**Background**

A maker of plasma etch tools lifts each wafer, or the quartz ring round it, off the chuck on three ceramic pins. It needs an electric pin lifter for each pin, mounted under the chuck. It buys 400 lifters a year.

**Goals**

- Raise the pin 15 mm from wafer contact to the transfer height, and park it at least 3 mm below the wafer.
- Carry 2.2 kg. The force on a wafer must be limited to 22 N.
- Give 100 N of thrust for rings that stick, and move at up to 25 mm/s.
- Keep three pins level within 0.1 mm.
- Let a technician shift the reference height by 2.5 mm each way, by hand, from the bay's open side.
- Report position, with a separate signal near each end.
- Hold the load when the stop circuit cuts power.
- Last 500,000 lifts between overhauls.

**Constraints**

- The pin works in vacuum. Helium leakage must stay below 1e-7 mbar l/s, and no lubricant may reach the chamber.
- The chuck base reaches 60 °C.
- Mounting: a flat face with two M4 threads 44 mm apart, one each side of the lift axis. Above that face comes a 30 mm clearance hole, then a 24 H8 bore from 26 mm to its floor at 62 mm. The floor has an 8 mm hole for the pin.
- The pin is 3 mm thick and has a waist for a snap catch.
- The bay is 65 mm wide, with 265 mm below the mounting face, moving parts included. Cables may leave through its open side.
- Mass: at most 1.3 kg, since it is fitted overhead.
- The tool's cabinet supplies 24 V and 5 V, and has room for a drive card. Power and signals all go through one 26-pin high-density D-sub plug.
- Target factory cost: 900 euros.

The designer's answer:

**Stroke and forces at the pin**

1. **Travel.** Contact to transfer takes 15 mm. I park 6.5 mm under the wafer, so the working stroke is 21.5 mm. With 3.5 mm more at each end, buffer to buffer is 28.5 mm.

2. **Loads.** The sizing load is 100 N down on the rod. Vacuum pulls the rod up with 14 N (138 mm² of mean bellows area × 0.101 N/mm²). The stretched bellows adds an estimated 8 N.

**Everything on one axis**

3. **In line, not folded.** A 42 mm motor beside a 31 mm guide is at least 73 mm across, too wide for the 65 mm bay. Turned toward the open side it would cover the hand adjustment. The 265 mm below the mounting face are enough for an in-line drive.

4. **The nut turns and the screw travels.** The nut sits in the hollow motor shaft, and the screw passes through motor and encoder. A turning screw would need a coupling and a carriage hollow for the whole stroke. That adds parts, and the bay has room for the screw's tail.

5. **Rolled Acme screw, 5.6 × 1.588 mm, in bronze.** A ball screw at 90 % efficiency needs only 0.028 N m for 100 N, but it runs back when power is cut and would need a brake. The Acme screw at an estimated 35 % should hold by friction. It also costs less.

**Torque and thrust**

6. **Two-phase stepper, 1.8°.** 25 mm/s is 945 rpm. 100 N needs 100 × 1.588 / (2π × 0.35) = 72 N mm, against an estimated 80 N mm at that speed. One full step is 0.008 mm.

7. **Bought winding and magnet rotor between our own caps.** The front cap is also the mounting flange, which saves an adaptor plate. Its four M4 screws stand outside the 42 mm motor, so the drive comes off without being opened.

8. **Bearings.** Two 6801 bearings carry the rotor. Lifting thrust goes into the rear cap. A wave washer preloads them with 50 N, above the 22 N that vacuum and bellows pull the other way. A shim is picked for each motor. The screw's M4 end (8.8 mm²) takes the 290 N of a run-in at 33 MPa, and the 3.9 mm core's Euler load over 63 mm is about 5.5 kN, so it is not the limit.

**Keeping vacuum and grease apart**

9. **Edge-welded bellows, not a sliding seal.** A rod seal wears and carries grease into the chamber. The 72 folds open 21.5 / 72 = 0.30 mm each in use. The rod is welded through the bellows' end piece, so no thread lies in vacuum.

10. **A nose that is pushed in, not screwed in.** Turning it could twist the bellows. Two cone-point screws under the barrel draw it home. One FKM ring seals it in the 24 H8 bore, and another seals the bellows' flange, both squeezed about 20 %. A tip spring stands on its end and is pressed 0.9 mm by the bore's floor.

**Guiding the slide**

11. **A piston in a bore, not a miniature rail.** A rail would sit beside the thrust line and need its own mounting face. The carriage instead runs in a 19 mm bore on two PTFE rings 25 mm apart. A PTFE bush in the nose steadies the 6.3 mm rod, with about 0.1 mm a side when hot.

12. **Rollers stop rotation.** A cross pin carries two 7 mm rollers in 7.06 mm side slots. A run into a buffer, at 290 N, loads them most: the screw then turns the slide with 290 × 1.588 / (2π × 0.35) = 209 N mm, and each takes 209 / 24 = 8.7 N.

13. **Stops that do not turn.** The carriage's rim stops on a polyurethane buffer at each end, so the screw cannot jam against a turning face. I estimate 290 N for a run-in at full speed.

**Height reference by hand**

14. **One vane, two slot sensors.** The vane's front edge switches both, 21.5 mm apart, without contact. An optical encoder with 1,000 lines counts between them.

15. **Trim.** Both sensors sit on one bracket. A thumbscrew moves it 0.5 mm a turn against a spring, 3 mm each way, and a lock screw holds it.

**Body**

16. **Aluminium 6061-T6, milled.** The body has about 217 cm³ of metal. In steel it would weigh 1.7 kg, over the limit for the whole lifter. Its ears carry 50 N each on a 6.5 mm lever: 325 N mm / 60.5 mm³ = 5.4 MPa. A casting would still need its bores, slots and threads cut, so at 400 a year it is not worth the tooling.

**Cables**

17. Motor, encoder and sensor cables join in the D-sub plug. The sensor leads have slack for the trim and separate connectors. Two cable shields end in a lug under a flange screw, the third in a free lug for the tool's earth. The drive card is a 24 V chopper in the cabinet.

**Making**

- Body, motor flange, rear cap, sensor bracket: milled from 6061-T6.
- Nose, carriage, collar: turned from 6061-T6. The carriage's outside and rod pilot share one chucking.
- Push rod (316), cross pin and rotor shaft (303): turned, with their fits ground in one holding.
- Thumbscrew: turned from 303. Guide bush: turned from PTFE.
- Flag and clamp plate: laser-cut 304, one bend each.
- Trim spring: coiled from 304. Terminal board: etched FR4.
- Bought: winding, magnet rotor, bearings, screw with nut, encoder kit, bellows, sensors, seals, guide rings, buffers, the tip and catch springs, cables, connectors and fasteners.

**Assembly**

1. Build the rotor with bearings, nut and screw. Add winding and rear cap, gauge and shim, then close with the flange.
2. Fit encoder and collar. Bond the lower buffer to the flange.
3. Fit upper buffer, guide rings and flag to the carriage, and lock it on the screw.
4. Slide the drive into the body from the rear. The flag passes through the body's cavity into the top slot. Bolt it down.
5. Push the cross pin through a side slot, lock it from below, and clip on the rollers.
6. Weld the rod to the bellows and leak-test them. Insert them from the front, then the nose, and tighten its screws.
7. Lock the rod's tail last, so that the bellows lies untwisted.
8. Fit sensors, trim and harness. Set the height, then draw the ties tight.

For service, the sensors come off from outside, and so does the encoder once the collar is off. To remove the drive, first release the rod's tail; the cross pin can stay in, since its rollers run out of the slots into the wider cavity.

**Check against the brief**

- Lift 15 mm: met, 3.5 mm short of the upper buffer at mid trim and 0.5 mm at the worst end.
- Park 3 mm below the wafer: met, 6.5 mm at mid trim and 3.5 mm at the worst end.
- 2.2 kg: met by calculation, 22 N takes 16 N mm of the estimated 80 N mm.
- 22 N limit on a wafer: to be tested. Vacuum gives 14 N of it, so motor current must hold the screw to about 8 N, or 6 N mm, and screw friction scatters that. If it can't, the rod needs a force sensor.
- 100 N at 25 mm/s: to be tested. The estimated torque margin is only a tenth. If it falls short, the motor needs a winding with fewer turns and more current, up to the 2 A of its plug.
- Level within 0.1 mm: to be tested. Near the top the compressed bellows cancels much of the vacuum's pull, so the nut's play can show. The nut must then be preloaded.
- Hand adjustment 2.5 mm: range met, 3 mm by finger. But a hex key must first slacken the lock screw; for work by hand alone, that screw must get a knob.
- Position and end signals: met, by the encoder (0.0016 mm a line) and one sensor for each end.
- Hold without power: to be tested under vibration. There is no brake. One must be added if grease brings the thread's friction below 0.10.
- 500,000 lifts: to be tested, above all the bronze nut and the bellows.
- Leakage: to be tested on each lifter. A short helium spray can show leaks, but soaked in helium at 1 bar the two FKM rings would let through an estimated 1e-6 mbar l/s, ten times the limit. If the limit must hold then too, they must give way to metal seals. No lubricated part lies on the vacuum side: met.
- 60 °C: to be tested, for the PTFE bush's clearance. The temperatures of motor (5.9 W at full current), encoder and sensors must be worked out against their makers' limits.
- Mounting, pin and plug: met, with ear holes 44 mm apart, a 28 mm barrel, a 23.97 mm nose, a 3.1 mm pin socket and 18 wires for 26 pins.
- Width 65 mm: met, 58 mm without loose cables.
- 265 mm below the face: met, 238 mm with the slide on its lower buffer.
- Mass 1.3 kg: to be weighed. The first estimate was 1.05 kg, but the parts add up to about 1.2 kg with cables and plug.
- 24 V and 5 V supply: met, 24 V for drive and sensors, 5 V for the encoder.
- 900 euros: not costed, quotes are needed before release. The Acme screw, the bought winding and encoder kit, and the absence of casting tools serve it.

One more point stays open. At either end of the trim, a sensor switches only 0.5 mm before a buffer. Stopping there from 25 mm/s takes 25² / (2 × 0.5) = 625 mm/s² without any delay, so the drive card must slow the slide beforehand.

design.py (build123d, millimetres) builds the pieces and their assembly, and ends with product, the parts list, where each made piece names the folder of its shop programs. Its other words: bodies: what moves as one, the first standing still; joins: how the copies of a body hold; joints: a tree, each at 0 in the pose drawn; after: joints that move first; stops: copies that meet at the end of a range; couples: gears, screws, belts and cables; followers: pushed along until they touch; springs: their two ends; cables: drawn only; order: each copy with the way it comes from, and how far; show: about six seconds of the product at work; stands: false if it is held, hung or bolted down; mounted: what a wall, door or bench holds; part_of: the larger machine; yearly: how many are made in a year; spec: the ratings, loads, sizes and flows of such a product; drives: what moves each axis; tools: tool points with their payload; unit: two parts of one bought reducer or screw. Part 1 of 3:

FILE: design.py
"""Electric pin lifter: a through-screw stepper raises a bellows-sealed pin socket under a wafer chuck."""
from math import cos, pi, radians, sin, tan

from build123d import *


# The lift axis runs along y. Stations (names in _Y) count from the body's rear face, heights (_Z) from the axis.
LEAD_IN = 0.4
EDGE = 0.3
FIT = 0.03                                  # clearance that comes off a spigot
SLIP = 0.01                                 # clearance of a ground pin in its reamed hole
PRESS = 0.02                                # interference of a press fit
CLEAR = {2: 2.4, 2.5: 2.9, 3: 3.4, 4: 4.5}  # clearance holes
PITCH = {2: 0.4, 2.5: 0.45, 3: 0.5, 4: 0.7}
RUN_OUT = 3                                 # blind holes are drilled so much deeper than their thread
LIFT_UP, LIFT_DOWN = 0.5, 28                # travel from the drawn pose to the two buffers
TRIM = 3
SET_D, SET_TIP_D = 3, 0.7                   # ISO 4027 set screws with a 90 degree cone
SET_DRAW, VEE_FLOOR = 0.1, 0.4              # a cone's seat lies so far off its axis, and is drawn home by it

# Body
BOX, BOX_END_Y = 56, 89.5
AXIS = BOX / 2
NECK, NECK_END_Y = 31, 145
EAR_SPAN, EAR_HIGH, EAR_THICK, EAR_HOLES, EAR_CORNER, EAR_ROOT = 55, 12, 5.5, 44, 2.5, 3.5
BARREL_D, BARREL_END_Y = 28, 170.5
POCKET, POCKET_Y, POCKET_Z, POCKET_CORNER = 16.5, (73.5, 143), 13, 3.5
LEDGE_Y, LEDGE_Z = (82, 132.5), 16
FLAG_SLOT, FLAG_SLOT_END_Y = 3.4, 142
SIDE_SLOT, SIDE_SLOT_Y = 7.06, (52.5, 137)
PILOT_D, PILOT_DEEP = 49, 2.5
CAVITY_D, CAVITY_END_Y = 46, 66
BORE_D = 19
CUFF_SEAT_D, CUFF_Y = 21, 156
NOSE_SCREW_Y, NOSE_SCREW_ANGLES, NOSE_SCREW_LONG = 166.5, (225, 315), 4  # under the barrel
NEMA23, FLANGE_TAP = 47.14, 11              # NEMA 23 square of M4 screws

# Nose
NOSE_D, NOSE_SHOULDER_Y, NOSE_CHAMFER = 24, 196, 1.2
STEP_D, STEP_END_Y = 18, 200.5
SPIGOT_D, SPIGOT_HIGH = 14.2, 1.2           # opens the tip spring's first turn by 0.4
RING_Y, RING_D, RING_CORD, RING_SEAT_D, RING_GROOVE = 191, 19, 2.65, 19.8, 3.5  # ISO 3601; squeezed 20 % in the chuck's 24 H8 bore
NOSE_BORE_D, DIMPLE_D, DIMPLE_PILOT_D, DIMPLE_DEEP = 6.8, 3, 1, 1.8
BUSH_D, BUSH_BORE, BUSH_LONG, BUSH_SEAT = 10.5, 6.6, 13, 18  # the bore closes 0.05 when pressed and 0.05 when hot
TIP_SPRING_D, TIP_SPRING_HIGH, TIP_WIRE, TIP_TURNS = 16.6, 7.4, 1.4, (1, 1, 1.5)  # closed, open and closed turns

# Rod and bellows
ROD_D, ROD_END_Y = 6.3, 206.5
TAIL_D, TAIL_LONG, TAIL_VEE, ROD_SCREW_Y = 5, 15.5, 0.8, 117.5  # the rod's pilot in the carriage
SOCKET_D, SOCKET_DEEP = 3.1, 14             # takes a 3 mm lift pin with a waist
CATCH_D, CATCH_COIL, CATCH_GROOVE, CATCH_BACK = 4.3, 0.8, 0.9, 2  # canted-coil ring: the pin lays its coils over by 19 %
# A fold of the bellows opens 0.30 between HOME and FAR, and 0.40 from buffer to buffer
BELLOWS_D, BELLOWS_BORE, BELLOWS_FOLDS, BELLOWS_BEAD, END_THICK = 17.5, 9, 72, 1, 1.5
CUFF_THICK, CUFF_PLAY, SEAL_D, SEAL_LONG = 3, 0.1, 15.6, 5  # the flange and its spigot in the nose
CUFF_RING_D, CUFF_CORD, CUFF_RING_SEAT_D, CUFF_GROOVE = 13, 1.5, 13.2, 2  # squeezed 20 %

# Carriage
CARRIAGE_Y, SPOOL_D, RIM_THICK, BEAD_ROOM_D, CARRIAGE_SCREW_LONG = (60.5, 126.5), 18.6, 3, 9, 6
BUFFER_D, BUFFER_THICK, BUFFER_BORE, BUFFER_LONG = 25, 2, 10.5, 32  # a washer in front of the rim and a tube behind it
WEAR_Y, WEAR_WIDE, WEAR_SEAT_D = (95.5, 120.5), 4, 16
CROSS_PIN_Y, PIN_D, PIN_VEE, ROLLER_X, CROSS_PIN_LONG = 105, 4, 0.6, 10.5, 31
ROLLER_BORE, ROLLER_D, ROLLER_WIDE = 3, 7, 3  # bearing 683
CLIP_SEAT_D, CLIP_D, CLIP_THICK, CLIP_GAP = 2.3, 6, 0.6, 0.05  # DIN 6799
FLAT_Z, FLAT_LONG = 3, 21
FLAG_Y, FLAG_FOOT_LONG = (73, 115), 20      # the vane's front edge works both sensors
FLAG_THICK, FLAG_BEND, FLAG_FOOT = 0.91, 1, 7.5
VANE_Z, FLAG_SCREW_X, FLAG_SCREWS = (10, 22), 4.8, 14

# Lead screw and collar
SCREW_D, SCREW_ROOT_D, LEAD, SCREW_TAIL_Y = 5.6, 3.9, 1.588, -65
SCREW_STUD, SCREW_ENGAGED = 11, 6           # M4 end
COLLAR_Y, COLLAR_D, COLLAR_WIDE, COLLAR_SLIT, COLLAR_SCREW_X, COLLAR_SEAT = -59.5, 18, 8, 1, 6, 2.5
COLLAR_HINGE = 3                            # the slit runs on past the bore, so that the collar closes on a rolled screw

# Motor
FLANGE_THICK, FLANGE_CORNER, PILOT_HIGH = 5, 3, 2
FRAME, CAP_FLAT, STACK_FLAT, LIP = 42, 34, 29, 1.8
STACK_Y, MOTOR_END_Y, LAMINATION = (-24.5, -8.5), -33.5, 0.5
NEMA17, TIE_SINK_D, TIE_SINK = 31, 5.9, 3   # NEMA 17 square of M3 screws
STATOR_BORE, SHOE_R, YOKE_R, POLE_WIDE, POLES, POLE_TEETH = 26.2, 14.6, 18.2, 4, 8, 6
FORMER_WALL, FORMER_HIGH, COIL_R, COIL_BUILD = 0.6, 3.8, (15, 17.4), 2.4
CAP_ROOM_R, CAP_ROOM_CORNER, CAP_SPIGOT, CAP_HOLE_D = 18.3, 2.5, 1.3, 16
FLANGE_ROOM, REAR_ROOM = 4.5, 5.5           # depth of the rooms for the coils
ROTOR_D, ROTOR_TEETH, TOOTH_DEEP, CUP_LONG, CUP_GAP, MAGNET_D, MAGNET_THICK = 26, 50, 0.6, 6, 0.8, 22, 2
BEARING_BORE, BEARING_D, BEARING_WIDE, BEARING_SPAN = 12, 21, 5, 14.2  # bearing 6801
WAVE_GAP, WAVE_THICK, WAVE_BORE = 0.45, 0.3, 17.4  # a pull of over 50 N lays the washer flat after 0.15; the encoder bears 0.25
SHIM_D, SHIM_BORE, SHIM_THICK = 20.9, 15, 0.2  # DIN 988, 15 x 21, between the wave washer and its seat
ROTOR_SEAT_D, SHAFT_COLLAR_D, SHAFT_TAIL_D, SHAFT_BORE, SHAFT_Y = 13.5, 14.6, 8, 6.2, (-49.7, -3.4)
NUT_D, NUT_LONG, NUT_FLANGE_D, NUT_FLANGE = 9, 14, 11.5, 1.5
SHELF_WIDE, SHELF_Z, SHELF_LIP, NOTCH_WIDE = 17.4, 29.5, 1, 18
BOARD_WIDE, BOARD_Z, BOARD_THICK = 17.4, (14.7, 28.4), 1
BOARD_BOND = 0.2                            # glue between board and shelf, so that the rear cap seats on the stack alone
JOINT_ROOM = (12, 4, 1.6)                   # under the coils' solder joints
PEG_X, PEG_Z, PEG_D, COIL_PADS, COIL_PAD_Z = 6.8, 16.6, 1.2, 2.5, 16.2
HEADER_WIDE, HEADER_Z, HEADER_HIGH, HEADER_PITCH = 15.9, (21.6, 27.6), 5.5, 2  # JST PH, six ways
MOTOR_PLUG_Z = 29.4

# Encoder
ENCODER, ENCODER_TOP_Z, ENCODER_CORNER, ENCODER_LONG, ENCODER_BASE, ENCODER_WALL = 31, 33, 4, 16.7, 2, 1.2
ENCODER_SOCKET, ENCODER_PLUG_Z, ENCODER_PITCH = (17.8, 8), 37, 2.54
ENCODER_SCREW_X, ENCODER_SCREW_Z, ENCODER_SINK = 9.5, 12, 2
DISC_D, DISC_THICK, DISC_BACK, HUB_D, HUB_LONG = 25.4, 0.3, 5, 13, 11
READER_LONG = 10

# Sensor bracket
BLOCK_Y, BLOCK_Z, BLOCK_WIDE = (93.5, 109), (13.5, 33), 16.3
TUNNEL_WIDE, TUNNEL_Z = 4.5, 24
ARM_X, ARM_Y, ARM_TOP_Z, ARM_CORNER, STEP_X = (7.5, 16), (94.7, 126), 29, 1.5, 7
FOOT_END_X, FOOT_END_Y, FOOT_CORNER = 28, 99.5, 5
LOCK_X, LOCK_Y, LOCK_TAP, LOCK_SLOT, LOCK_SLOT_Y = 12, 110, 6, 4.4, (104.5, 121)
TRIM_STOP_HIGH = 3                          # the bottom of the lock screw's slot is shorter, and ends the trim both ways
CLAMP_X, CLAMP_END_Y, CLAMP_THICK, CLAMP_BEND, CLAMP_TAB, CLAMP_CORNER = (8.4, 16.4), 123, 0.61, 0.7, 4, 2
THUMB_X, THUMB_Z, THUMB_D, THUMB_HIGH = 23, 22.5, 13, 4.5
THUMB_NECK_D, THUMB_NECK, THUMB_THREAD, THUMB_PITCH, THUMB_LONG, THUMB_TAP = 7, 0.8, 4, 0.5, 25, 13
KNURL_TEETH, KNURL_DEEP, KNURL_ANGLE = 32, 0.25, 30
SPRING_D, SPRING_WIRE, SPRING_COILS, SPRING_FREE = 5.8, 0.7, 8, 18.2  # 5 to 17 N over the trim
SENSOR = (13.4, 6, 16)
SENSOR_HOLES, SENSOR_HOLE_Z, SENSOR_GAP, SENSOR_FORK = 8, 30, 6, 7
SPRING_WASHER = {2.5: (2.6, 5.1, 0.6), 3: (3.1, 6.2, 0.8), 4: (4.1, 7.6, 0.9)}  # DIN 127: bore, outside, thickness
WASHER = {2.5: (2.7, 6, 0.5), 3: (3.2, 9, 0.8), 4: (4.3, 9, 0.8)}  # ISO 7089; M3 is ISO 7093
NUT = {2.5: (5, 2), 4: (7, 3.2)}            # ISO 4032: across flats, height

# Harness
CABLE_D, LEAD_D, WIRE_D = 5.5, 2.8, 1.2
TIE_BASE, TIE_BASE_HIGH, SADDLE, STRAP_WIDE, STRAP_THICK, STRAP_Z = 12.7, 3.4, 6, 2.5, 0.9, 2.45
SLEEVE_LONG, BOOT_LONG, MARKER_FLAG, BUNDLE_MARKER_LONG = 22, 14, 9, 25
WIRE_SLEEVE_D, WIRE_SLEEVE_BORE, WIRE_SLEEVES_LONG = 3.8, 3.1, (19, 12)
LUG_THICK, LUG_RISE, LUG_SLEEVE_D, LUG_SLEEVE = 0.8, 7.5, 5.6, 11
HOOD_THICK, HOOD_NECK, JACK_SCREWS = 15, (-7, 35), 33.3  # D-sub shell A
HOOD_COLLAR_D, HOOD_COLLAR, HOOD_PANEL = 14.8, 4, (20, 8)
CONNECTOR = (11, 10, 8)

# Worked out from the sizes above
STACK_LONG = STACK_Y[1] - STACK_Y[0]
ROTOR_Y = sum(STACK_Y) / 2
BEARINGS_Y = (ROTOR_Y - BEARING_SPAN / 2 - BEARING_WIDE, ROTOR_Y + BEARING_SPAN / 2)
BOARD_Y = STACK_Y[0] - FORMER_HIGH - BOARD_THICK
ENCODER_Y = MOTOR_END_Y - ENCODER_BASE
NOSE_Y = CUFF_Y + CUFF_THICK + CUFF_PLAY
BELLOWS_Y = CARRIAGE_Y[1] + END_THICK
SCREW_END_Y = CARRIAGE_Y[0] + SCREW_ENGAGED
BUFFER_Y = CARRIAGE_Y[0] - LIFT_DOWN - BUFFER_LONG
SENSORS_Y = (BLOCK_Y[0] - SENSOR[1] / 2, BLOCK_Y[1] + SENSOR[1] / 2)
HOME, FAR = (y - FLAG_Y[1] for y in SENSORS_Y)  # the lifts at which the sensors switch, each 3.5 short of its buffer
CONE_LONG = (SET_D - SET_TIP_D) / 2
TRIM_STOP_Y = (LOCK_Y - TRIM - 3 / 2, LOCK_Y + TRIM + 3 / 2)
SPRING_LONG = ARM_Y[0] - LEDGE_Y[0]
UP = (Align.CENTER, Align.CENTER, Align.MIN)
DOWN = (Align.CENTER, Align.CENTER, Align.MAX)
FORWARD = Plane(origin=(0, 0, 0), x_dir=(-1, 0, 0), z_dir=(0, 1, 0))


def square(side):
    """The four corners of a hole square."""
    return [(i * side / 2, j * side / 2) for i, j in ((1, 1), (-1, 1), (-1, -1), (1, -1))]


def half_section(points):
    """The section of a round piece, from (diameter, z) points."""
    with BuildSketch(Plane.XZ) as section:
        with BuildLine():
            Polyline([(d / 2, z) for d, z in points], close=True)
        make_face()
    return section.sketch


def frame_corners(flat):
    """Corners of the motor's square, cut off so that each side keeps this flat."""
    a, b = FRAME / 2, flat / 2
    return [(a, -b), (a, b), (b, a), (-b, a), (-a, b), (-a, -b), (-b, -a), (b, -a)]


def octagon(r):
    """Corners of an octagon whose sides lie r from the axis."""
    reach = r / cos(pi / 8)
    return [(reach * cos(pi / 8 + k * pi / 4), reach * sin(pi / 8 + k * pi / 4)) for k in range(8)]


def tapped(d, deep):
    """A blind tapped hole from z = 0 down: the thread, and the drilled run-out under it."""
    core = d - PITCH[d]
    return [(0, 0), (d, 0), (d, -deep), (core, -deep), (core, -deep - RUN_OUT), (0, -deep - RUN_OUT - core * 0.18)]


def blind_hole(points):
    with BuildPart() as hole:
        revolve(half_section(points), Axis.Z)
    return hole.part


def radial(angle, r, z):
    """A place on a round piece, with +z pointing away from its axis."""
    return Rot(0, 0, angle) * Pos(r, 0, z) * Rot(0, 90, 0)


def vee(d, z, deep):
    """The 90 degree groove in which a set screw's cone bears, in order of rising z."""
    return [(d, z - VEE_FLOOR / 2 - deep), (d - 2 * deep, z - VEE_FLOOR / 2), (d - 2 * deep, z + VEE_FLOOR / 2), (d, z + VEE_FLOOR / 2 + deep)]


# ---------------------------------------------------------------- body

THUMB_CORE = THUMB_THREAD - THUMB_PITCH
THUMB_HOLE = [(0, 0), (THUMB_THREAD, 0), (THUMB_THREAD, -THUMB_TAP), (THUMB_CORE, -THUMB_TAP),
              (THUMB_CORE, -THUMB_TAP - RUN_OUT), (0, -THUMB_TAP - RUN_OUT - THUMB_CORE * 0.3)]


def make_body():
    with BuildPart() as body:
        with BuildSketch(FORWARD):
            Rectangle(BOX, BOX)
        extrude(amount=BOX_END_Y)
        with BuildSketch(FORWARD.offset(BOX_END_Y)):
            Rectangle(NECK, BOX)
        extrude(amount=NECK_END_Y - BOX_END_Y)
        # Mounting ears
        with BuildSketch(FORWARD.offset(NECK_END_Y)) as ears:
            Rectangle(NECK, BOX)
            RectangleRounded(EAR_SPAN, EAR_HIGH, EAR_CORNER)
            fillet([v for v in ears.vertices() if abs(abs(v.X) - NECK / 2) < 0.01 and abs(v.Y) < EAR_HIGH], EAR_ROOT)
            with GridLocations(EAR_HOLES, 0, 2, 1):
                Circle(CLEAR[4] / 2, mode=Mode.SUBTRACT)
        extrude(amount=-EAR_THICK)
        with BuildSketch(FORWARD.offset(NECK_END_Y)):
            Circle(BARREL_D / 2)
        extrude(amount=BARREL_END_Y - NECK_END_Y)
        # Motor pilot, cavity, carriage bore and the seat of cuff and nose
        bore = [(0, 0), (PILOT_D + 2 * LEAD_IN, 0), (PILOT_D, LEAD_IN), (PILOT_D, PILOT_DEEP), (CAVITY_D, PILOT_DEEP),
                (CAVITY_D, CAVITY_END_Y), (BORE_D + 2 * LEAD_IN, CAVITY_END_Y), (BORE_D, CAVITY_END_Y + LEAD_IN),
                (BORE_D, CUFF_Y), (CUFF_SEAT_D, CUFF_Y), (CUFF_SEAT_D, BARREL_END_Y - LEAD_IN),
                (CUFF_SEAT_D + 2 * LEAD_IN, BARREL_END_Y), (0, BARREL_END_Y)]
        with Locations(FORWARD):
            add(blind_hole(bore), mode=Mode.SUBTRACT)
        # Sensor pocket, and the ledge on which the bracket slides
        with BuildSketch(Plane.XY.offset(POCKET_Z)):
            with Locations((0, sum(POCKET_Y) / 2)):
                RectangleRounded(POCKET, POCKET_Y[1] - POCKET_Y[0], POCKET_CORNER)
        extrude(amount=BOX, mode=Mode.SUBTRACT)
        with Locations((0, LEDGE_Y[0], LEDGE_Z)):
            Box(BOX, LEDGE_Y[1] - LEDGE_Y[0], BOX, align=Align.MIN, mode=Mode.SUBTRACT)
        # Slot for the flag, open to the rear
        with BuildSketch():
            SlotOverall(2 * FLAG_SLOT_END_Y, FLAG_SLOT, rotation=90)
        extrude(amount=BOX, mode=Mode.SUBTRACT)
        # Side slots for the rollers
        with BuildSketch(Plane.YZ):
            with Locations((sum(SIDE_SLOT_Y) / 2, 0)):
                SlotOverall(SIDE_SLOT_Y[1] - SIDE_SLOT_Y[0], SIDE_SLOT)
        extrude(amount=BOX, both=True, mode=Mode.SUBTRACT)
        # Tapped holes for the motor, the lock screw and the thumbscrew
        with Locations(Plane.XZ), Locations(*square(NEMA23)):
            add(blind_hole(tapped(4, FLANGE_TAP)), mode=Mode.SUBTRACT)
        with Locations((LOCK_X, LOCK_Y, LEDGE_Z)):
            add(blind_hole(tapped(3, LOCK_TAP)), mode=Mode.SUBTRACT)
        with Locations(Plane((THUMB_X, LEDGE_Y[0], THUMB_Z), z_dir=(0, 1, 0))):
            add(blind_hole(THUMB_HOLE), mode=Mode.SUBTRACT)
        # From below: tapped holes for the nose's screws, and the key's way to the cross pin's screw
        with Locations(FORWARD), Locations(*[radial(angle, 0, NOSE_SCREW_Y) for angle in NOSE_SCREW_ANGLES]):
            Cylinder(SET_D / 2, BARREL_D, align=UP, mode=Mode.SUBTRACT)
        with Locations((0, CROSS_PIN_Y, 0)):
            Cylinder(CLEAR[4] / 2, BOX, align=DOWN, mode=Mode.SUBTRACT)
    return body.part


# ---------------------------------------------------------------- nose, rod and bellows

NOSE_LONG = STEP_END_Y + SPIGOT_HIGH - NOSE_Y
NOSE_SEAT, NOSE_FIT_D = BARREL_END_Y - NOSE_Y, CUFF_SEAT_D - FIT
DIMPLE_Z = NOSE_SCREW_Y + SET_DRAW - NOSE_Y
NOSE_SCREW_R = (NOSE_FIT_D - DIMPLE_D + SET_TIP_D) / 2 + SET_DRAW  # of the cone's tip
NOSE_INSIDE = [(SEAL_D + 2 * LEAD_IN, 0), (SEAL_D, 1), (SEAL_D, SEAL_LONG), (BUSH_D + 2 * LEAD_IN, SEAL_LONG), (BUSH_D, SEAL_LONG + LEAD_IN),
               (BUSH_D, BUSH_SEAT)]
NOSE_OUTSIDE = [(SPIGOT_D - 2 * EDGE, NOSE_LONG), (SPIGOT_D, NOSE_LONG - EDGE), (SPIGOT_D, STEP_END_Y - NOSE_Y),
                (STEP_D - 4 * LEAD_IN, STEP_END_Y - NOSE_Y), (STEP_D, STEP_END_Y - NOSE_Y - 2 * LEAD_IN),
                (STEP_D, NOSE_SHOULDER_Y - NOSE_Y), (NOSE_D - FIT - 2 * NOSE_CHAMFER, NOSE_SHOULDER_Y - NOSE_Y),
                (NOSE_D - FIT, NOSE_SHOULDER_Y - NOSE_Y - NOSE_CHAMFER)]


def make_nose():
    """Pushed straight into the barrel and over the cuff's ring. Two cones in its dimples draw it home and keep it from turning."""
    d, groove = NOSE_D - FIT, RING_Y - NOSE_Y
    with BuildPart() as nose:
        revolve(half_section([
            (NOSE_BORE_D, NOSE_LONG), *NOSE_OUTSIDE,
            (d, groove + RING_GROOVE / 2), (RING_SEAT_D, groove + RING_GROOVE / 2),
            (RING_SEAT_D, groove - RING_GROOVE / 2), (d, groove - RING_GROOVE / 2),
            (d, NOSE_SEAT + EDGE), (d - 2 * EDGE, NOSE_SEAT), (NOSE_FIT_D, NOSE_SEAT), (NOSE_FIT_D, LEAD_IN), (NOSE_FIT_D - 2 * LEAD_IN, 0),
            *NOSE_INSIDE, (NOSE_BORE_D, BUSH_SEAT)]), Axis.Z)
        dimple = [(0, 0), (DIMPLE_D, 0), (DIMPLE_PILOT_D, (DIMPLE_PILOT_D - DIMPLE_D) / 2), (DIMPLE_PILOT_D, 0.3 * DIMPLE_PILOT_D - DIMPLE_DEEP), (0, -DIMPLE_DEEP)]
        with Locations(*[radial(angle, NOSE_FIT_D / 2, DIMPLE_Z) for angle in NOSE_SCREW_ANGLES]):
            add(blind_hole(dimple), mode=Mode.SUBTRACT)
    return nose.part


BUSH_OUTSIDE_D = BUSH_D + 2 * PRESS


def make_guide_bush():
    """Shut in between the nose's shoulder and the bellows' flange."""
    with BuildPart() as bush:
        Cylinder(BUSH_OUTSIDE_D / 2, BUSH_LONG, align=UP)
        Hole(BUSH_BORE / 2)
        chamfer(bush.edges().filter_by(GeomType.CIRCLE), EDGE)
    return bush.part


def make_tip_spring():
    """Drawn free: the floor of the chuck's bore presses it when the lifter is bolted in."""
    r, closed = (TIP_SPRING_D - TIP_WIRE) / 2, TIP_WIRE + 0.05
    rises = (TIP_TURNS[0] * closed, TIP_SPRING_HIGH - (TIP_TURNS[0] + TIP_TURNS[2]) * closed, TIP_TURNS[2] * closed)
    with BuildPart() as spring:
        for k, (turns, rise) in enumerate(zip(TIP_TURNS, rises)):
            start = sum(rises[:k])
            with BuildLine():
                Helix(rise / turns, rise, r, center=(0, 0, start))
            with BuildSketch(Plane.XZ), Locations((r, start)):
                Circle(TIP_WIRE / 2)
            sweep(is_frenet=True)
        # Ground ends
        split(bisect_by=Plane.XY, keep=Keep.TOP)
        split(bisect_by=Plane.XY.offset(TIP_SPRING_HIGH), keep=Keep.BOTTOM)
    return spring.part


def make_ring(bore, cord):
    with BuildPart() as ring:
        Torus((bore + cord) / 2, cord / 2)
    return ring.part


def make_ring_spring():
    """A cut length of canted coil, curled into the socket's groove; it snaps into the lift pin's waist."""
    with BuildPart() as ring:
        with BuildSketch(Plane.XZ):
            with Locations(((CATCH_D - CATCH_COIL) / 2, 0)):
                Circle(CATCH_COIL / 2)
        revolve(axis=Axis.Z, revolution_arc=255)
    return ring.part


ROD_LONG, TAIL_FIT_D = ROD_END_Y - BELLOWS_Y, TAIL_D - SLIP
TAIL_GROOVE = vee(TAIL_FIT_D, ROD_SCREW_Y + SET_DRAW - BELLOWS_Y, TAIL_VEE)
ROD_SCREW_R = TAIL_FIT_D / 2 - TAIL_VEE + (SET_TIP_D - VEE_FLOOR) / 2 + SET_DRAW


def make_push_rod():
    """Its tail is welded through the bellows' end and pilots in the carriage. The lift pin that it takes is ceramic."""
    catch = ROD_LONG - CATCH_BACK
    with BuildPart() as rod:
        revolve(half_section([
            (0, -TAIL_LONG), (TAIL_FIT_D - 2 * LEAD_IN, -TAIL_LONG), (TAIL_FIT_D, LEAD_IN - TAIL_LONG), *TAIL_GROOVE, (TAIL_FIT_D, 0),
            (ROD_D, 0), (ROD_D, ROD_LONG - EDGE), (ROD_D - 2 * EDGE, ROD_LONG),
            (SOCKET_D + 2 * EDGE, ROD_LONG), (SOCKET_D, ROD_LONG - EDGE),
            (SOCKET_D, catch + CATCH_GROOVE / 2), (CATCH_D, catch + CATCH_GROOVE / 2),
            (CATCH_D, catch - CATCH_GROOVE / 2), (SOCKET_D, catch - CATCH_GROOVE / 2),
            (SOCKET_D, ROD_LONG - SOCKET_DEEP), (0, ROD_LONG - SOCKET_DEEP - SOCKET_D * 0.18)]), Axis.Z)
    return rod.part


def make_bellows():
    """Edge-welded diaphragms, with the chamber's vacuum inside."""
    step = (CUFF_Y - BELLOWS_Y) / (2 * BELLOWS_FOLDS)
    outside = [(BELLOWS_BORE + 2 * BELLOWS_BEAD if k % 2 else BELLOWS_D, k * step) for k in range(2 * BELLOWS_FOLDS + 1)]
    with BuildPart() as bellows:
        revolve(half_section(outside + [(d - 2 * BELLOWS_BEAD, z) for d, z in reversed(outside)]), Axis.Z)
    return bellows.part


CUFF_RING_Z = CUFF_THICK + SEAL_LONG / 2 + EDGE


def make_bellows_flange():
    """Lies between the body's step and the nose; its spigot seals radially in the nose, so that no clamp load is needed."""
    d, spigot, top = CUFF_SEAT_D - 0.2, SEAL_D - FIT, CUFF_THICK + SEAL_LONG - CUFF_PLAY
    low, high = CUFF_RING_Z - CUFF_GROOVE / 2, CUFF_RING_Z + CUFF_GROOVE / 2
    with BuildPart() as flange:
        revolve(half_section([(BELLOWS_BORE, 0), (d - 2 * EDGE, 0), (d, EDGE), (d, CUFF_THICK), (spigot, CUFF_THICK), (spigot, low),
                              (CUFF_RING_SEAT_D, low), (CUFF_RING_SEAT_D, high), (spigot, high), (spigot, top - EDGE), (spigot - 2 * EDGE, top),
                              (BELLOWS_BORE, top)]), Axis.Z)
    return flange.part


def make_bellows_end():
    with BuildPart() as end:
        Cylinder(BELLOWS_D / 2, END_THICK, align=UP)
        Hole((TAIL_D + SLIP) / 2)
    return end.part


# ---------------------------------------------------------------- carriage

CARRIAGE_LONG = CARRIAGE_Y[1] - CARRIAGE_Y[0]
SCREW_TAP, TAIL_REAM = SCREW_ENGAGED + 1.5, TAIL_LONG - END_THICK + 1
TAIL_CORE, TAIL_HOLE = TAIL_D - 0.2, TAIL_REAM + 1
FLAT_Y = FLAG_Y[0] + FLAG_FOOT_LONG / 2
FLAG_HOLES_Y = (FLAT_Y - FLAG_SCREWS / 2, FLAT_Y + FLAG_SCREWS / 2)
WEAR_GROOVE = WEAR_WIDE + 0.15
CARRIAGE_OUTSIDE = [(SPOOL_D - 2 * LEAD_IN, CARRIAGE_LONG), (SPOOL_D, CARRIAGE_LONG - LEAD_IN), (SPOOL_D, RIM_THICK), (BUFFER_D, RIM_THICK)]


def make_carriage():
    """A piston in the body's bore; the rim at its rear end travels between the two buffers."""
    y0, long = CARRIAGE_Y[0], CARRIAGE_LONG
    with BuildPart() as carriage:
        revolve(half_section([(0, 0), (BUFFER_D - 2 * EDGE, 0), (BUFFER_D, EDGE), *reversed(CARRIAGE_OUTSIDE),
                              (BEAD_ROOM_D, long), (TAIL_D, long - (BEAD_ROOM_D - TAIL_D) / 2), (TAIL_D, long - TAIL_REAM),
                              (TAIL_CORE, long - TAIL_REAM), (TAIL_CORE, long - TAIL_HOLE), (0, long - TAIL_HOLE - TAIL_CORE * 0.18)]), Axis.Z)
        for y in WEAR_Y:
            z = y - y0
            revolve(half_section([(WEAR_SEAT_D, z), (BORE_D, z), (BORE_D, z + WEAR_GROOVE), (WEAR_SEAT_D, z + WEAR_GROOVE)]), Axis.Z, mode=Mode.SUBTRACT)
        with Locations(Rot(180, 0, 0)):
            add(blind_hole(tapped(4, SCREW_TAP)), mode=Mode.SUBTRACT)
        # Reamed hole for the cross pin
        with Locations((0, 0, CROSS_PIN_Y - y0)):
            Cylinder(PIN_D / 2, BORE_D, rotation=(0, 90, 0), mode=Mode.SUBTRACT)
        # Tapped holes for the set screws: the rod's from above, the cross pin's from below
        with Locations(radial(90, 0, ROD_SCREW_Y - y0), radial(270, 0, CROSS_PIN_Y - y0)):
            Cylinder(SET_D / 2, BORE_D, align=UP, mode=Mode.SUBTRACT)
        # Seat of the flag
        with Locations((0, FLAT_Z, FLAT_Y - y0)):
            Box(BORE_D, BORE_D, FLAT_LONG, align=(Align.CENTER, Align.MIN, Align.CENTER), mode=Mode.SUBTRACT)
        with Locations(*[(FLAG_SCREW_X, 0, y - y0) for y in FLAG_HOLES_Y]):
            Cylinder(1, BORE_D, rotation=(90, 0, 0), mode=Mode.SUBTRACT)
    return carriage.part


def make_wear_ring():
    with BuildPart() as ring:
        with BuildSketch():
            Circle((BORE_D - 0.06) / 2)
            Circle(WEAR_SEAT_D / 2, mode=Mode.SUBTRACT)
            with Locations((0, -BORE_D / 2)):
                Rectangle(1, BORE_D / 2, mode=Mode.SUBTRACT)
        extrude(amount=WEAR_WIDE)
    return ring.part


CLIP_X = ROLLER_X + ROLLER_WIDE + CLIP_GAP
CLIP_GROOVE = CLIP_THICK + 2 * CLIP_GAP
JOURNAL_D, PIN_FIT_D = ROLLER_BORE - SLIP, PIN_D - SLIP
PIN_GROOVE = vee(PIN_FIT_D, 0, PIN_VEE)
PIN_SCREW_R = PIN_FIT_D / 2 - PIN_VEE + (SET_TIP_D - VEE_FLOOR) / 2


def make_cross_pin():
    """Slides into the carriage by hand; a cone in its middle groove centres and locks it."""
    end = CROSS_PIN_LONG / 2
    half = [*PIN_GROOVE[2:], (PIN_FIT_D, ROLLER_X - 0.2), (PIN_D - 0.2, ROLLER_X), (JOURNAL_D, ROLLER_X), (JOURNAL_D, CLIP_X), (CLIP_SEAT_D, CLIP_X),
            (CLIP_SEAT_D, CLIP_X + CLIP_GROOVE), (JOURNAL_D, CLIP_X + CLIP_GROOVE), (JOURNAL_D, end - EDGE), (JOURNAL_D - 2 * EDGE, end), (0, end)]
    with BuildPart() as pin:
        revolve(half_section([(d, -z) for d, z in reversed(half)] + half), Axis.Z)
    return pin.part


FLAG_LONG = FLAG_Y[1] - FLAG_Y[0]


def make_flag():
    """The foot lies on z = 0 and points to -x; the vane stands about x = 0 and reaches forward over the spool."""
    t, high = FLAG_THICK, VANE_Z[1] - FLAT_Z
    with BuildPart() as flag:
        with BuildSketch(Plane.XZ) as angle:
            Polygon((t / 2, 0), (t / 2, high), (-t / 2, high), (-t / 2, t), (-FLAG_FOOT, t), (-FLAG_FOOT, 0), align=None)
            fillet(angle.vertices().sort_by_distance((t / 2, 0, 0))[0], FLAG_BEND + t)
            fillet(angle.vertices().sort_by_distance((-t / 2, t, 0))[0], FLAG_BEND)
        extrude(amount=-FLAG_FOOT_LONG)
        with Locations((0, 0, high)):
            Box(t, FLAG_LONG, VANE_Z[1] - VANE_Z[0], align=(Align.CENTER, Align.MIN, Align.MAX))
        with Locations((-FLAG_SCREW_X, FLAG_FOOT_LONG / 2, 0)), GridLocations(0, FLAG_SCREWS, 1, 2):
            Cylinder(CLEAR[2] / 2, 4 * t, mode=Mode.SUBTRACT)
    return flag.part


# ---------------------------------------------------------------- lead screw

SCREW_LONG = SCREW_END_Y - SCREW_TAIL_Y


def make_lead_screw():
    """Rolled Acme screw, bought with its M4 end machined. It is uncoated, and runs in its bronze nut with PFPE grease."""
    threaded, deep = SCREW_LONG - SCREW_STUD, (SCREW_D - SCREW_ROOT_D) / 2
    root = LEAD / 4 - deep / 2 * tan(radians(14.5))
    crest = root + (deep + 0.1) * tan(radians(14.5))
    with BuildPart() as groove:
        with BuildLine():
            Helix(LEAD, LEAD, SCREW_D / 2)
        sweep(half_section([(SCREW_ROOT_D, -root), (SCREW_D + 0.2, -crest), (SCREW_D + 0.2, crest), (SCREW_ROOT_D, root)]), is_frenet=True)
    with BuildPart() as screw:
        revolve(half_section([(0, 0), (SCREW_D, 0), (SCREW_D, threaded), (4, threaded), (4, SCREW_LONG - LEAD_IN), (3.2, SCREW_LONG), (0, SCREW_LONG)]).rotate(Axis.Z, 100), Axis.Z)
        with Locations(*[(0, 0, k * LEAD) for k in range(-1, int(threaded / LEAD) - 1)]):
            add(groove.part, mode=Mode.SUBTRACT)
    return screw.part


def make_drive_nut():
    with BuildPart() as nut:
        revolve(half_section([(SCREW_D + 0.06, -NUT_LONG), (NUT_D - 2 * EDGE, -NUT_LONG), (NUT_D - FIT, LEAD_IN - NUT_LONG), (NUT_D - FIT, 0),
                              (NUT_FLANGE_D, 0), (NUT_FLANGE_D, NUT_FLANGE), (SCREW_D + 0.06, NUT_FLANGE)]), Axis.Z)
    return nut.part


COLLAR_SINK_D = 5


def make_collar():
    """Keeps the screw in its nut while the drive is off the body. In use it stays 0.8 or more clear of the encoder's cover."""
    with BuildPart() as collar:
        Cylinder(COLLAR_D / 2, COLLAR_WIDE, align=UP)
        Hole(SCREW_D / 2)
        chamfer(collar.edges().filter_by(GeomType.CIRCLE), EDGE)
        with Locations((COLLAR_D / 2 - COLLAR_HINGE, 0, 0)):
            Box(COLLAR_D, COLLAR_SLIT, 3 * COLLAR_WIDE, align=(Align.MAX, Align.CENTER, Align.CENTER), mode=Mode.SUBTRACT)
        with Locations(Plane((-COLLAR_SCREW_X, 0, COLLAR_WIDE / 2), z_dir=(0, 1, 0))):
            Cylinder(2.5 / 2, COLLAR_D, align=DOWN, mode=Mode.SUBTRACT)
            Cylinder(CLEAR[2.5] / 2, COLLAR_D, align=UP, mode=Mode.SUBTRACT)
            with Locations((0, 0, COLLAR_SEAT)):
                Cylinder(COLLAR_SINK_D / 2, COLLAR_D, align=UP, mode=Mode.SUBTRACT)
    return collar.part


# ---------------------------------------------------------------- motor

LIP_FLAT = STACK_FLAT + 0.2
CAP_SPIGOT_D = STATOR_BORE - FIT
FLANGE_LONG = -STACK_Y[1]
FLANGE_SEAT = BEARINGS_Y[1] + BEARING_WIDE + WAVE_GAP + SHIM_THICK - STACK_Y[1]
BUFFER_SEAT_D, BUFFER_SEAT = BUFFER_D + 0.1, PILOT_HIGH - BUFFER_Y
REAR_LONG = STACK_Y[0] - MOTOR_END_Y
REAR_SEAT = STACK_Y[0] - BEARINGS_Y[0]
ENCODER_SCREWS = [(-ENCODER_SCREW_X, ENCODER_SCREW_Z), (ENCODER_SCREW_X, ENCODER_SCREW_Z)]


def cap_lips():
    """The four corners of a cap that reach over the stack and clock it."""
    with BuildSketch() as lips:
        Polygon(*frame_corners(CAP_FLAT), align=None)
        Rectangle((FRAME + LIP_FLAT) / 2 ** 0.5, (FRAME + LIP_FLAT) / 2 ** 0.5, rotation=45, mode=Mode.SUBTRACT)
    return lips.sketch


def cap_room():
    """The room for the coils' end turns, round the bearing boss."""
    with BuildSketch() as room:
        Polygon(*octagon(CAP_ROOM_R), align=None)
        fillet(room.vertices(), CAP_ROOM_CORNER)
        Circle(CAP_SPIGOT_D / 2, mode=Mode.SUBTRACT)
    return room.sketch


def cap_boss(seat, long):
    """Spigot for the stator's bore, and what is bored out of it for the bearing."""
    spigot = [(0, 0), (CAP_SPIGOT_D, 0), (CAP_SPIGOT_D, CAP_SPIGOT - EDGE), (CAP_SPIGOT_D - 2 * EDGE, CAP_SPIGOT), (0, CAP_SPIGOT)]
    bore = [(0, CAP_SPIGOT), (BEARING_D + 2 * EDGE, CAP_SPIGOT), (BEARING_D, CAP_SPIGOT - EDGE), (BEARING_D, -seat),
            (CAP_HOLE_D + 2, -seat), (CAP_HOLE_D + 2, -seat - 0.5), (CAP_HOLE_D, -seat - 0.5), (CAP_HOLE_D, -long), (0, -long)]
    return half_section(spigot), half_section(bore)


def make_motor_flange():
    """The motor's front cap, with a flange on the NEMA 23 hole square. The stack sits on z = 0."""
    spigot, bore = cap_boss(FLANGE_SEAT, FLANGE_LONG + PILOT_HIGH)
    with BuildPart() as flange:
        with BuildSketch():
            Polygon(*frame_corners(CAP_FLAT), align=None)
        extrude(amount=FLANGE_THICK - FLANGE_LONG)
        with BuildSketch(Plane.XY.offset(-FLANGE_LONG)):
            RectangleRounded(BOX, BOX, FLANGE_CORNER)
            with Locations(*square(NEMA23)):
                Circle(CLEAR[4] / 2, mode=Mode.SUBTRACT)
        extrude(amount=FLANGE_THICK)
        with Locations((0, 0, -FLANGE_LONG)):
            Cylinder((PILOT_D - FIT) / 2, PILOT_HIGH, align=DOWN)
        chamfer(flange.edges().sort_by(Axis.Z)[0], LEAD_IN)
        extrude(cap_lips(), LIP)
        extrude(cap_room(), -FLANGE_ROOM, mode=Mode.SUBTRACT)
        revolve(spigot, Axis.Z)
        revolve(bore, Axis.Z, mode=Mode.SUBTRACT)
        with Locations(*square(NEMA17)):
            Hole(3 / 2)
        # Seat of the lower buffer
        with Locations((0, 0, -FLANGE_LONG - PILOT_HIGH)):
            Cylinder(BUFFER_SEAT_D / 2, BUFFER_SEAT, align=UP, mode=Mode.SUBTRACT)
    return flange.part


SHELF_ROOT, SHELF_DEEP = 2.5, FORMER_HIGH + BOARD_THICK + BOARD_BOND


def make_rear_cap():
    """The stack sits on z = 0; the terminal board is bonded on the shelf at +y, whose lip takes the pull of the plug."""
    spigot, bore = cap_boss(REAR_SEAT, REAR_LONG)
    with BuildPart() as cap:
        with BuildSketch():
            Polygon(*frame_corners(CAP_FLAT), align=None)
        extrude(amount=-REAR_LONG)
        with BuildSketch(Plane.XY.offset(-REAR_LONG)) as shelf:
            Polygon(*frame_corners(CAP_FLAT), align=None)
            Rectangle(SHELF_WIDE, SHELF_Z, align=(Align.CENTER, Align.MIN))
            fillet([v for v in shelf.vertices() if abs(v.X) < SHELF_WIDE / 2 + 0.01 and v.Y < SHELF_Z - 1], SHELF_ROOT)
        extrude(amount=REAR_LONG - SHELF_DEEP)
        extrude(cap_lips(), LIP)
        extrude(cap_room(), -REAR_ROOM, mode=Mode.SUBTRACT)
        with Locations((0, BOARD_Z[0] - 0.5, -SHELF_DEEP)):
            Box(NOTCH_WIDE, FRAME, SHELF_DEEP, align=(Align.CENTER, Align.MIN, Align.MIN), mode=Mode.SUBTRACT)
        with Locations((0, SHELF_Z, -SHELF_DEEP)):
            Box(SHELF_WIDE, SHELF_LIP, BOARD_THICK + BOARD_BOND, align=(Align.CENTER, Align.MAX, Align.MIN))
        with BuildSketch(Plane.XY.offset(-SHELF_DEEP)), Locations((0, COIL_PAD_Z)):
            SlotOverall(*JOINT_ROOM[:2])
        extrude(amount=-JOINT_ROOM[2], mode=Mode.SUBTRACT)
        revolve(spigot, Axis.Z)
        revolve(bore, Axis.Z, mode=Mode.SUBTRACT)
        with Locations(Plane((0, 0, -REAR_LONG), x_dir=(-1, 0, 0), z_dir=(0, 0, -1))):
            with Locations(*square(NEMA17)):
                CounterBoreHole(CLEAR[3] / 2, TIE_SINK_D / 2, TIE_SINK)
            with Locations(*ENCODER_SCREWS):
                Hole(2.5 / 2)
    return cap.part


def stator_slots(grow, corner=0):
    """The eight winding slots, narrowed by grow, with this radius in the yoke's corners."""
    with BuildSketch() as slots:
        Polygon(*octagon(YOKE_R - grow), align=None)
        if corner:
            fillet(slots.vertices(), corner)
        Circle(SHOE_R + grow, mode=Mode.SUBTRACT)
        with PolarLocations(YOKE_R, POLES):
            Rectangle(YOKE_R, POLE_WIDE + 2 * grow, mode=Mode.SUBTRACT)
    return slots.sketch


def make_stator():
    with BuildPart() as stator:
        with BuildSketch():
            Polygon(*frame_corners(STACK_FLAT), align=None)
            Circle(STATOR_BORE / 2, mode=Mode.SUBTRACT)
            with Locations(*square(NEMA17)):
                Circle(CLEAR[3] / 2, mode=Mode.SUBTRACT)
            with PolarLocations(STATOR_BORE / 2, POLES, 180 / POLES):
                Rectangle(4, 1.2, mode=Mode.SUBTRACT)
            for gap in range(POLE_TEETH - 1):
                with PolarLocations(STATOR_BORE / 2, POLES, (gap - POLE_TEETH / 2 + 1) * 360 / ROTOR_TEETH):
                    Rectangle(2 * TOOTH_DEEP, 0.9, mode=Mode.SUBTRACT)
        extrude(amount=STACK_LONG)
        extrude(stator_slots(0), STACK_LONG, mode=Mode.SUBTRACT)
        # The edges of the laminations show on all four sides
        with BuildSketch(*[Plane.XY.offset(k * LAMINATION) for k in range(1, int(STACK_LONG / LAMINATION))]):
            Rectangle(FRAME + 1, FRAME + 1)
            Rectangle(FRAME - 0.2, FRAME - 0.2, mode=Mode.SUBTRACT)
        extrude(amount=0.06, both=True, mode=Mode.SUBTRACT)
    return stator.part


FORMER_BORE_R = COIL_R[0] - 0.1 - FORMER_WALL


def make_former(pegs=False):
    """End insulator of the winding, with corners as round as the caps' rooms; the rear one has two pegs for the terminal board."""
    with BuildPart() as former:
        with BuildSketch() as outline:
            Polygon(*octagon(YOKE_R - 0.1), align=None)
            fillet(outline.vertices(), CAP_ROOM_CORNER)
            Circle(FORMER_BORE_R, mode=Mode.SUBTRACT)
        extrude(amount=FORMER_HIGH)
        with BuildSketch(Plane.XY.offset(FORMER_WALL)) as trough:
            Polygon(*octagon(COIL_R[1] + 0.1), align=None)
            fillet(trough.vertices(), CAP_ROOM_CORNER - FORMER_WALL)
            Circle(FORMER_BORE_R + FORMER_WALL, mode=Mode.SUBTRACT)
        extrude(amount=FORMER_HIGH, mode=Mode.SUBTRACT)
        extrude(stator_slots(FORMER_WALL - 0.05, CAP_ROOM_CORNER - FORMER_WALL), FORMER_WALL, mode=Mode.SUBTRACT)
        if pegs:
            with Locations((-PEG_X, PEG_Z), (PEG_X, PEG_Z)):
                Cylinder(PEG_D, FORMER_HIGH, align=UP)
                Cylinder(PEG_D / 2, FORMER_HIGH + BOARD_THICK + EDGE, align=UP)
    return former.part


def make_coil():
    wide, long = POLE_WIDE + 2 * FORMER_WALL, STACK_LONG + 2 * FORMER_WALL
    with BuildPart() as coil:
        with BuildSketch(Plane.YZ.offset(COIL_R[0])):
            RectangleRounded(wide + 2 * COIL_BUILD, long + 2 * COIL_BUILD, COIL_BUILD)
            Rectangle(wide, long, mode=Mode.SUBTRACT)
        extrude(amount=COIL_R[1] - COIL_R[0])
    return coil.part


def make_rotor_cup():
    with BuildPart() as cup:
        with BuildSketch():
            Circle(ROTOR_D / 2)
            Circle(ROTOR_SEAT_D / 2, mode=Mode.SUBTRACT)
            with PolarLocations(ROTOR_D / 2, ROTOR_TEETH):
                Rectangle(2 * TOOTH_DEEP, 0.9, mode=Mode.SUBTRACT)
        extrude(amount=CUP_LONG)
        Cylinder(MAGNET_D / 2 + 0.1, (MAGNET_THICK - CUP_GAP) / 2, align=UP, mode=Mode.SUBTRACT)
    return cup.part


def make_tube(d, bore, long):
    with BuildPart() as tube:
        Cylinder(d / 2, long, align=UP)
        Hole(bore / 2)
    return tube.part


SHAFT_LONG = SHAFT_Y[1] - SHAFT_Y[0]
SEAT_D = BEARING_BORE + 0.005               # k5
ROTOR_FIT_D = ROTOR_SEAT_D - FIT
_front, _rear = BEARINGS_Y[1] - SHAFT_Y[0], BEARINGS_Y[0] + BEARING_WIDE - SHAFT_Y[0]
_collar, _step = ROTOR_Y - CUP_GAP / 2 - CUP_LONG - SHAFT_Y[0], _rear - BEARING_WIDE - 0.7
SHAFT_FRONT = [(SEAT_D - 2 * EDGE, SHAFT_LONG), (SEAT_D, SHAFT_LONG - EDGE), (SEAT_D, _front), (ROTOR_FIT_D - 2 * 0.2, _front),
               (ROTOR_FIT_D, _front - LEAD_IN), (ROTOR_FIT_D, _collar), (SHAFT_COLLAR_D, _collar)]
SHAFT_REAR = [(SHAFT_TAIL_D - FIT - 2 * EDGE, 0), (SHAFT_TAIL_D - FIT, EDGE), (SHAFT_TAIL_D - FIT, _step), (SEAT_D - 2 * EDGE, _step),
              (SEAT_D, _step + EDGE), (SEAT_D, _rear), (SHAFT_COLLAR_D, _rear)]
NUT_SEAT = NUT_LONG + 0.5

def make_rotor_shaft():
    with BuildPart() as shaft:
        revolve(half_section([(SHAFT_BORE, 0), *SHAFT_REAR, *reversed(SHAFT_FRONT), (NUT_D + 2 * EDGE, SHAFT_LONG), (NUT_D, SHAFT_LONG - EDGE),
                              (NUT_D, SHAFT_LONG - NUT_SEAT), (SHAFT_BORE, SHAFT_LONG - NUT_SEAT)]), Axis.Z)
    return shaft.part


def make_wave_washer():
    with BuildPart() as washer:
        Cylinder(BEARING_D / 2 - 0.2, WAVE_GAP, align=UP)
        Hole(WAVE_BORE / 2)
    return washer.part


COIL_PADS_X = [(k - 1.5) * COIL_PADS for k in range(4)]
BOARD_CORNER = 0.5


def make_terminal_board():
    with BuildPart() as board:
        with BuildSketch():
            with Locations((0, sum(BOARD_Z) / 2)):
                RectangleRounded(BOARD_WIDE, BOARD_Z[1] - BOARD_Z[0], BOARD_CORNER)
            with Locations((-PEG_X, PEG_Z), (PEG_X, PEG_Z)):
                Circle(PEG_D / 2 + 0.05, mode=Mode.SUBTRACT)
        extrude(amount=BOARD_THICK)
    return board.part


PH_PLUG = (13.8, 4.5)


def make_motor_socket():
    with BuildPart() as socket:
        with Locations((0, sum(HEADER_Z) / 2)):
            Box(HEADER_WIDE, HEADER_Z[1] - HEADER_Z[0], HEADER_HIGH, align=UP)
        with Locations((0, HEADER_Z[0] + 1, HEADER_HIGH / 2)):
            Box(PH_PLUG[0], FRAME, PH_PLUG[1], align=(Align.CENTER, Align.MIN, Align.CENTER), mode=Mode.SUBTRACT)
    return socket.part


def make_motor_plug():
    with BuildPart() as plug:
        with Locations((0, HEADER_Z[0] + 1, HEADER_HIGH / 2)):
            Box(PH_PLUG[0] + 2 * PRESS, MOTOR_PLUG_Z - HEADER_Z[0] - 1, PH_PLUG[1], align=(Align.CENTER, Align.MIN, Align.CENTER))
        with Locations((0, MOTOR_PLUG_Z, HEADER_HIGH / 2)), GridLocations(HEADER_PITCH, 0, 6, 1):
            Box(1.5, 3, 2.2, mode=Mode.SUBTRACT)
    return plug.part


# ---------------------------------------------------------------- encoder kit; z points to the rear

def encoder_outline(less=0):
    with BuildSketch() as outline:
        Circle(ENCODER / 2 - less)
        Rectangle(ENCODER - 2 * less, ENCODER_TOP_Z - less, align=(Align.CENTER, Align.MIN))
        fillet(outline.vertices().group_by(Axis.Y)[-1], ENCODER_CORNER - less)
    return outline.sketch


def make_encoder_base():
    with BuildPart() as base:
        extrude(encoder_outline(), ENCODER_BASE)
        # Seam against the cover
        chamfer(base.edges().group_by(Axis.Z)[-1], EDGE)
        Cylinder((CAP_HOLE_D - 0.1) / 2, 1, align=DOWN)
        Hole(SHAFT_TAIL_D / 2 + 1)
        with Locations(*ENCODER_SCREWS):
            Hole(CLEAR[2.5] / 2)
    return base.part


def make_encoder_cover():
    high = ENCODER_LONG - ENCODER_BASE
    with BuildPart() as cover:
        extrude(encoder_outline(), high)
        fillet(cover.edges().group_by(Axis.Z)[-1], 0.6)
        extrude(encoder_outline(ENCODER_WALL), high - ENCODER_WALL, mode=Mode.SUBTRACT)
        with Locations((0, 0, READER_LONG)), Locations(*ENCODER_SCREWS):
            Cylinder(3.4, high - READER_LONG - 1, align=UP)
        # Raised guard of the latch, and the window for the socket
        with Locations((0, ENCODER_TOP_Z, ENCODER_SOCKET[1])):
            Box(13, 1.6, high - ENCODER_SOCKET[1] - 0.6, align=UP)
            with Locations((0, 0.8, 1)):
                Box(5.5, 1.6, 1.6, align=UP, mode=Mode.SUBTRACT)
        with Locations((0, ENCODER_TOP_Z, 0)):
            Box(ENCODER_SOCKET[0] + 0.2, 6, ENCODER_SOCKET[1] + 0.1, align=UP, mode=Mode.SUBTRACT)
        Hole(SHAFT_TAIL_D / 2 + 0.8)
        with Locations((0, 0, high)), Locations(*ENCODER_SCREWS):
            CounterBoreHole(CLEAR[2.5] / 2, 2.6, ENCODER_SINK)
    return cover.part


ENCODER_PLUG = (5 * ENCODER_PITCH + 0.3, 2 * ENCODER_PITCH + 0.3, 12)


def make_encoder_reader():
    """Light gate and line driver board, with the ten-pin socket."""
    with BuildPart() as reader:
        with Locations((0, ENCODER_SCREW_Z + 2.5)):
            Box(26, 11, READER_LONG, align=UP)
        with Locations((0, 0, DISC_BACK)):
            Cylinder(DISC_D / 2 + 0.5, 1.5, mode=Mode.SUBTRACT)
        with Locations((0, 20, 0)):
            Box(22, 10, 1.2, align=(Align.CENTER, Align.MIN, Align.MIN))
        with Locations((0, ENCODER_TOP_Z + 1, 0)):
            Box(ENCODER_SOCKET[0], 11, ENCODER_SOCKET[1], align=(Align.CENTER, Align.MAX, Align.MIN))
        with Locations((0, ENCODER_PLUG_Z, ENCODER_SOCKET[1] / 2)):
            Box(ENCODER_PLUG[0], ENCODER_PLUG[2], ENCODER_PLUG[1], align=(Align.CENTER, Align.MAX, Align.CENTER), mode=Mode.SUBTRACT)
        with Locations((0, ENCODER_TOP_Z + 1, ENCODER_SOCKET[1] / 2)), GridLocations(ENCODER_PLUG[0] + 2.2, 0, 2, 1):
            Box(1.2, 6, 3.6, mode=Mode.SUBTRACT)
        # Key slots between the columns of contacts
        with Locations((0, ENCODER_TOP_Z + 1, ENCODER_SOCKET[1] / 2)), GridLocations(ENCODER_PITCH, ENCODER_PLUG[1], 4, 2):
            Box(0.7, 6, 1.6, mode=Mode.SUBTRACT)
        with Locations(*ENCODER_SCREWS):
            Hole(CLEAR[2.5] / 2)
    return reader.part


def make_encoder_plug():
    with BuildPart() as plug:
        with Locations((0, ENCODER_PLUG_Z, ENCODER_SOCKET[1] / 2)):
            Box(ENCODER_PLUG[0] + 2 * PRESS, ENCODER_PLUG[2], ENCODER_PLUG[1], align=(Align.CENTER, Align.MAX, Align.CENTER))
        with Locations(Plane((0, ENCODER_PLUG_Z, ENCODER_SOCKET[1] / 2), x_dir=(1, 0, 0), z_dir=(0, 1, 0))):
            with GridLocations(ENCODER_PITCH, ENCODER_PITCH, 5, 2):
                Box(2, 2, 3, mode=Mode.SUBTRACT)
    return plug.part


HUB_START, HUB_SCREW = 1, 9


def make_encoder_disc():
    with BuildPart() as disc:
        with Locations((0, 0, HUB_START)):
            Cylinder(HUB_D / 2, HUB_LONG, align=UP)
        with Locations((0, 0, DISC_BACK)):
            Cylinder(DISC_D / 2, DISC_THICK)
        Hole(SHAFT_TAIL_D / 2)
        with Locations(Plane((0, 0, HUB_SCREW), z_dir=(0, -1, 0))):
            Cylinder(2.5 / 2, HUB_D, align=UP, mode=Mode.SUBTRACT)
    return disc.part


# ---------------------------------------------------------------- sensors and their trim

def make_bracket():
    """Has the body's origin."""
    low = (Align.CENTER, Align.MIN, Align.MIN)
    with BuildPart() as bracket:
        with Locations((0, BLOCK_Y[0], BLOCK_Z[0])):
            Box(BLOCK_WIDE, BLOCK_Y[1] - BLOCK_Y[0], BLOCK_Z[1] - BLOCK_Z[0], align=low)
        with Locations((ARM_X[0], ARM_Y[0], LEDGE_Z)):
            Box(ARM_X[1] - ARM_X[0], ARM_Y[1] - ARM_Y[0], ARM_TOP_Z - LEDGE_Z, align=Align.MIN)
        fillet(bracket.edges().filter_by(Axis.Z).group_by(Axis.Y)[-1], ARM_CORNER)
        # Foot under the thumbscrew
        with BuildSketch(Plane.XZ.offset(-FOOT_END_Y)) as foot:
            with Locations((ARM_X[1], LEDGE_Z)):
                Rectangle(FOOT_END_X - ARM_X[1], ARM_TOP_Z - LEDGE_Z, align=Align.MIN)
            fillet(foot.vertices().group_by(Axis.X)[-1], FOOT_CORNER)
            with Locations((THUMB_X, THUMB_Z)):
                Circle((THUMB_THREAD + 0.3) / 2, mode=Mode.SUBTRACT)
        extrude(amount=FOOT_END_Y - ARM_Y[0])
        # Room for the lock screw's washer
        with Locations((STEP_X, BLOCK_Y[0], ARM_TOP_Z)):
            Box(BOX, BOX, BOX, align=Align.MIN, mode=Mode.SUBTRACT)
        # Tunnel for the flag
        with Locations((0, BLOCK_Y[0], 0)):
            Box(TUNNEL_WIDE, BOX, TUNNEL_Z, align=low, mode=Mode.SUBTRACT)
        # Slot for the lock screw, and the shorter one under it whose ends are the trim's stops
        for ends, floor in ((LOCK_SLOT_Y, LEDGE_Z + TRIM_STOP_HIGH), (TRIM_STOP_Y, 0)):
            with BuildSketch(Plane.XY.offset(floor)), Locations((LOCK_X, sum(ends) / 2)):
                SlotOverall(ends[1] - ends[0], LOCK_SLOT, rotation=90)
            extrude(amount=BOX, mode=Mode.SUBTRACT)
        with Locations(Plane.XZ.offset(-BLOCK_Y[1])), Locations((0, SENSOR_HOLE_Z)), GridLocations(SENSOR_HOLES, 0, 2, 1):
            Hole(CLEAR[2.5] / 2)
    return bracket.part


CLAMP_WIDE, CLAMP_LONG = CLAMP_X[1] - CLAMP_X[0], CLAMP_END_Y - ARM_Y[0]
CLAMP_SLOT = (LOCK_X - CLAMP_X[0], LOCK_SLOT_Y[0] - ARM_Y[0], LOCK_SLOT_Y[1] - ARM_Y[0])
CLAMP_GAP = 0.7                             # the tab stands off the arm by its bend


def make_clamp_plate():
    """Lies on z = 0; its tab hooks down behind the bracket's arm."""
    t, back = CLAMP_THICK, -CLAMP_GAP
    with BuildPart() as plate:
        with BuildSketch(Plane.YZ) as angle:
            Polygon((back - t, t - CLAMP_TAB), (back, t - CLAMP_TAB), (back, 0), (CLAMP_LONG, 0), (CLAMP_LONG, t), (back - t, t), align=None)
            fillet(angle.vertices().sort_by_distance((back - t, t, 0))[0], CLAMP_BEND + t)
            fillet(angle.vertices().sort_by_distance((back, 0, 0))[0], CLAMP_BEND)
        extrude(amount=CLAMP_WIDE)
        fillet(plate.edges().filter_by(Axis.Z).group_by(Axis.Y)[-1], CLAMP_CORNER)
        with BuildSketch():
            with Locations((CLAMP_SLOT[0], sum(CLAMP_SLOT[1:]) / 2)):
                SlotOverall(CLAMP_SLOT[2] - CLAMP_SLOT[1], LOCK_SLOT, rotation=90)
        extrude(amount=t, mode=Mode.SUBTRACT)
    return plate.part


THUMB_RELIEF_D, THUMB_RELIEF = 3.3, 1.3


def make_thumbscrew():
    top = THUMB_NECK + THUMB_HIGH
    with BuildPart() as screw:
        revolve(half_section([(0, -THUMB_LONG), (THUMB_THREAD - 2 * LEAD_IN, -THUMB_LONG), (THUMB_THREAD, LEAD_IN - THUMB_LONG),
                              (THUMB_THREAD, -THUMB_RELIEF), (THUMB_RELIEF_D, -THUMB_RELIEF), (THUMB_RELIEF_D, 0), (THUMB_NECK_D, 0),
                              (THUMB_NECK_D, THUMB_NECK), (THUMB_D - 2 * LEAD_IN, THUMB_NECK), (THUMB_D, THUMB_NECK + LEAD_IN),
                              (THUMB_D, top - LEAD_IN), (THUMB_D - 2 * LEAD_IN, top), (0, top)]), Axis.Z)
        # Diamond knurl
        side = KNURL_DEEP * 2 ** 0.5
        for hand in (1, -1):
            with Locations((0, 0, top - THUMB_HIGH / 2)), PolarLocations(THUMB_D / 2, KNURL_TEETH, 90 / KNURL_TEETH * hand):
                with Locations(Rot(hand * KNURL_ANGLE, 0, 0)):
                    Box(side, side, 1.5 * THUMB_HIGH, rotation=(0, 0, 45), mode=Mode.SUBTRACT)
    return screw.part
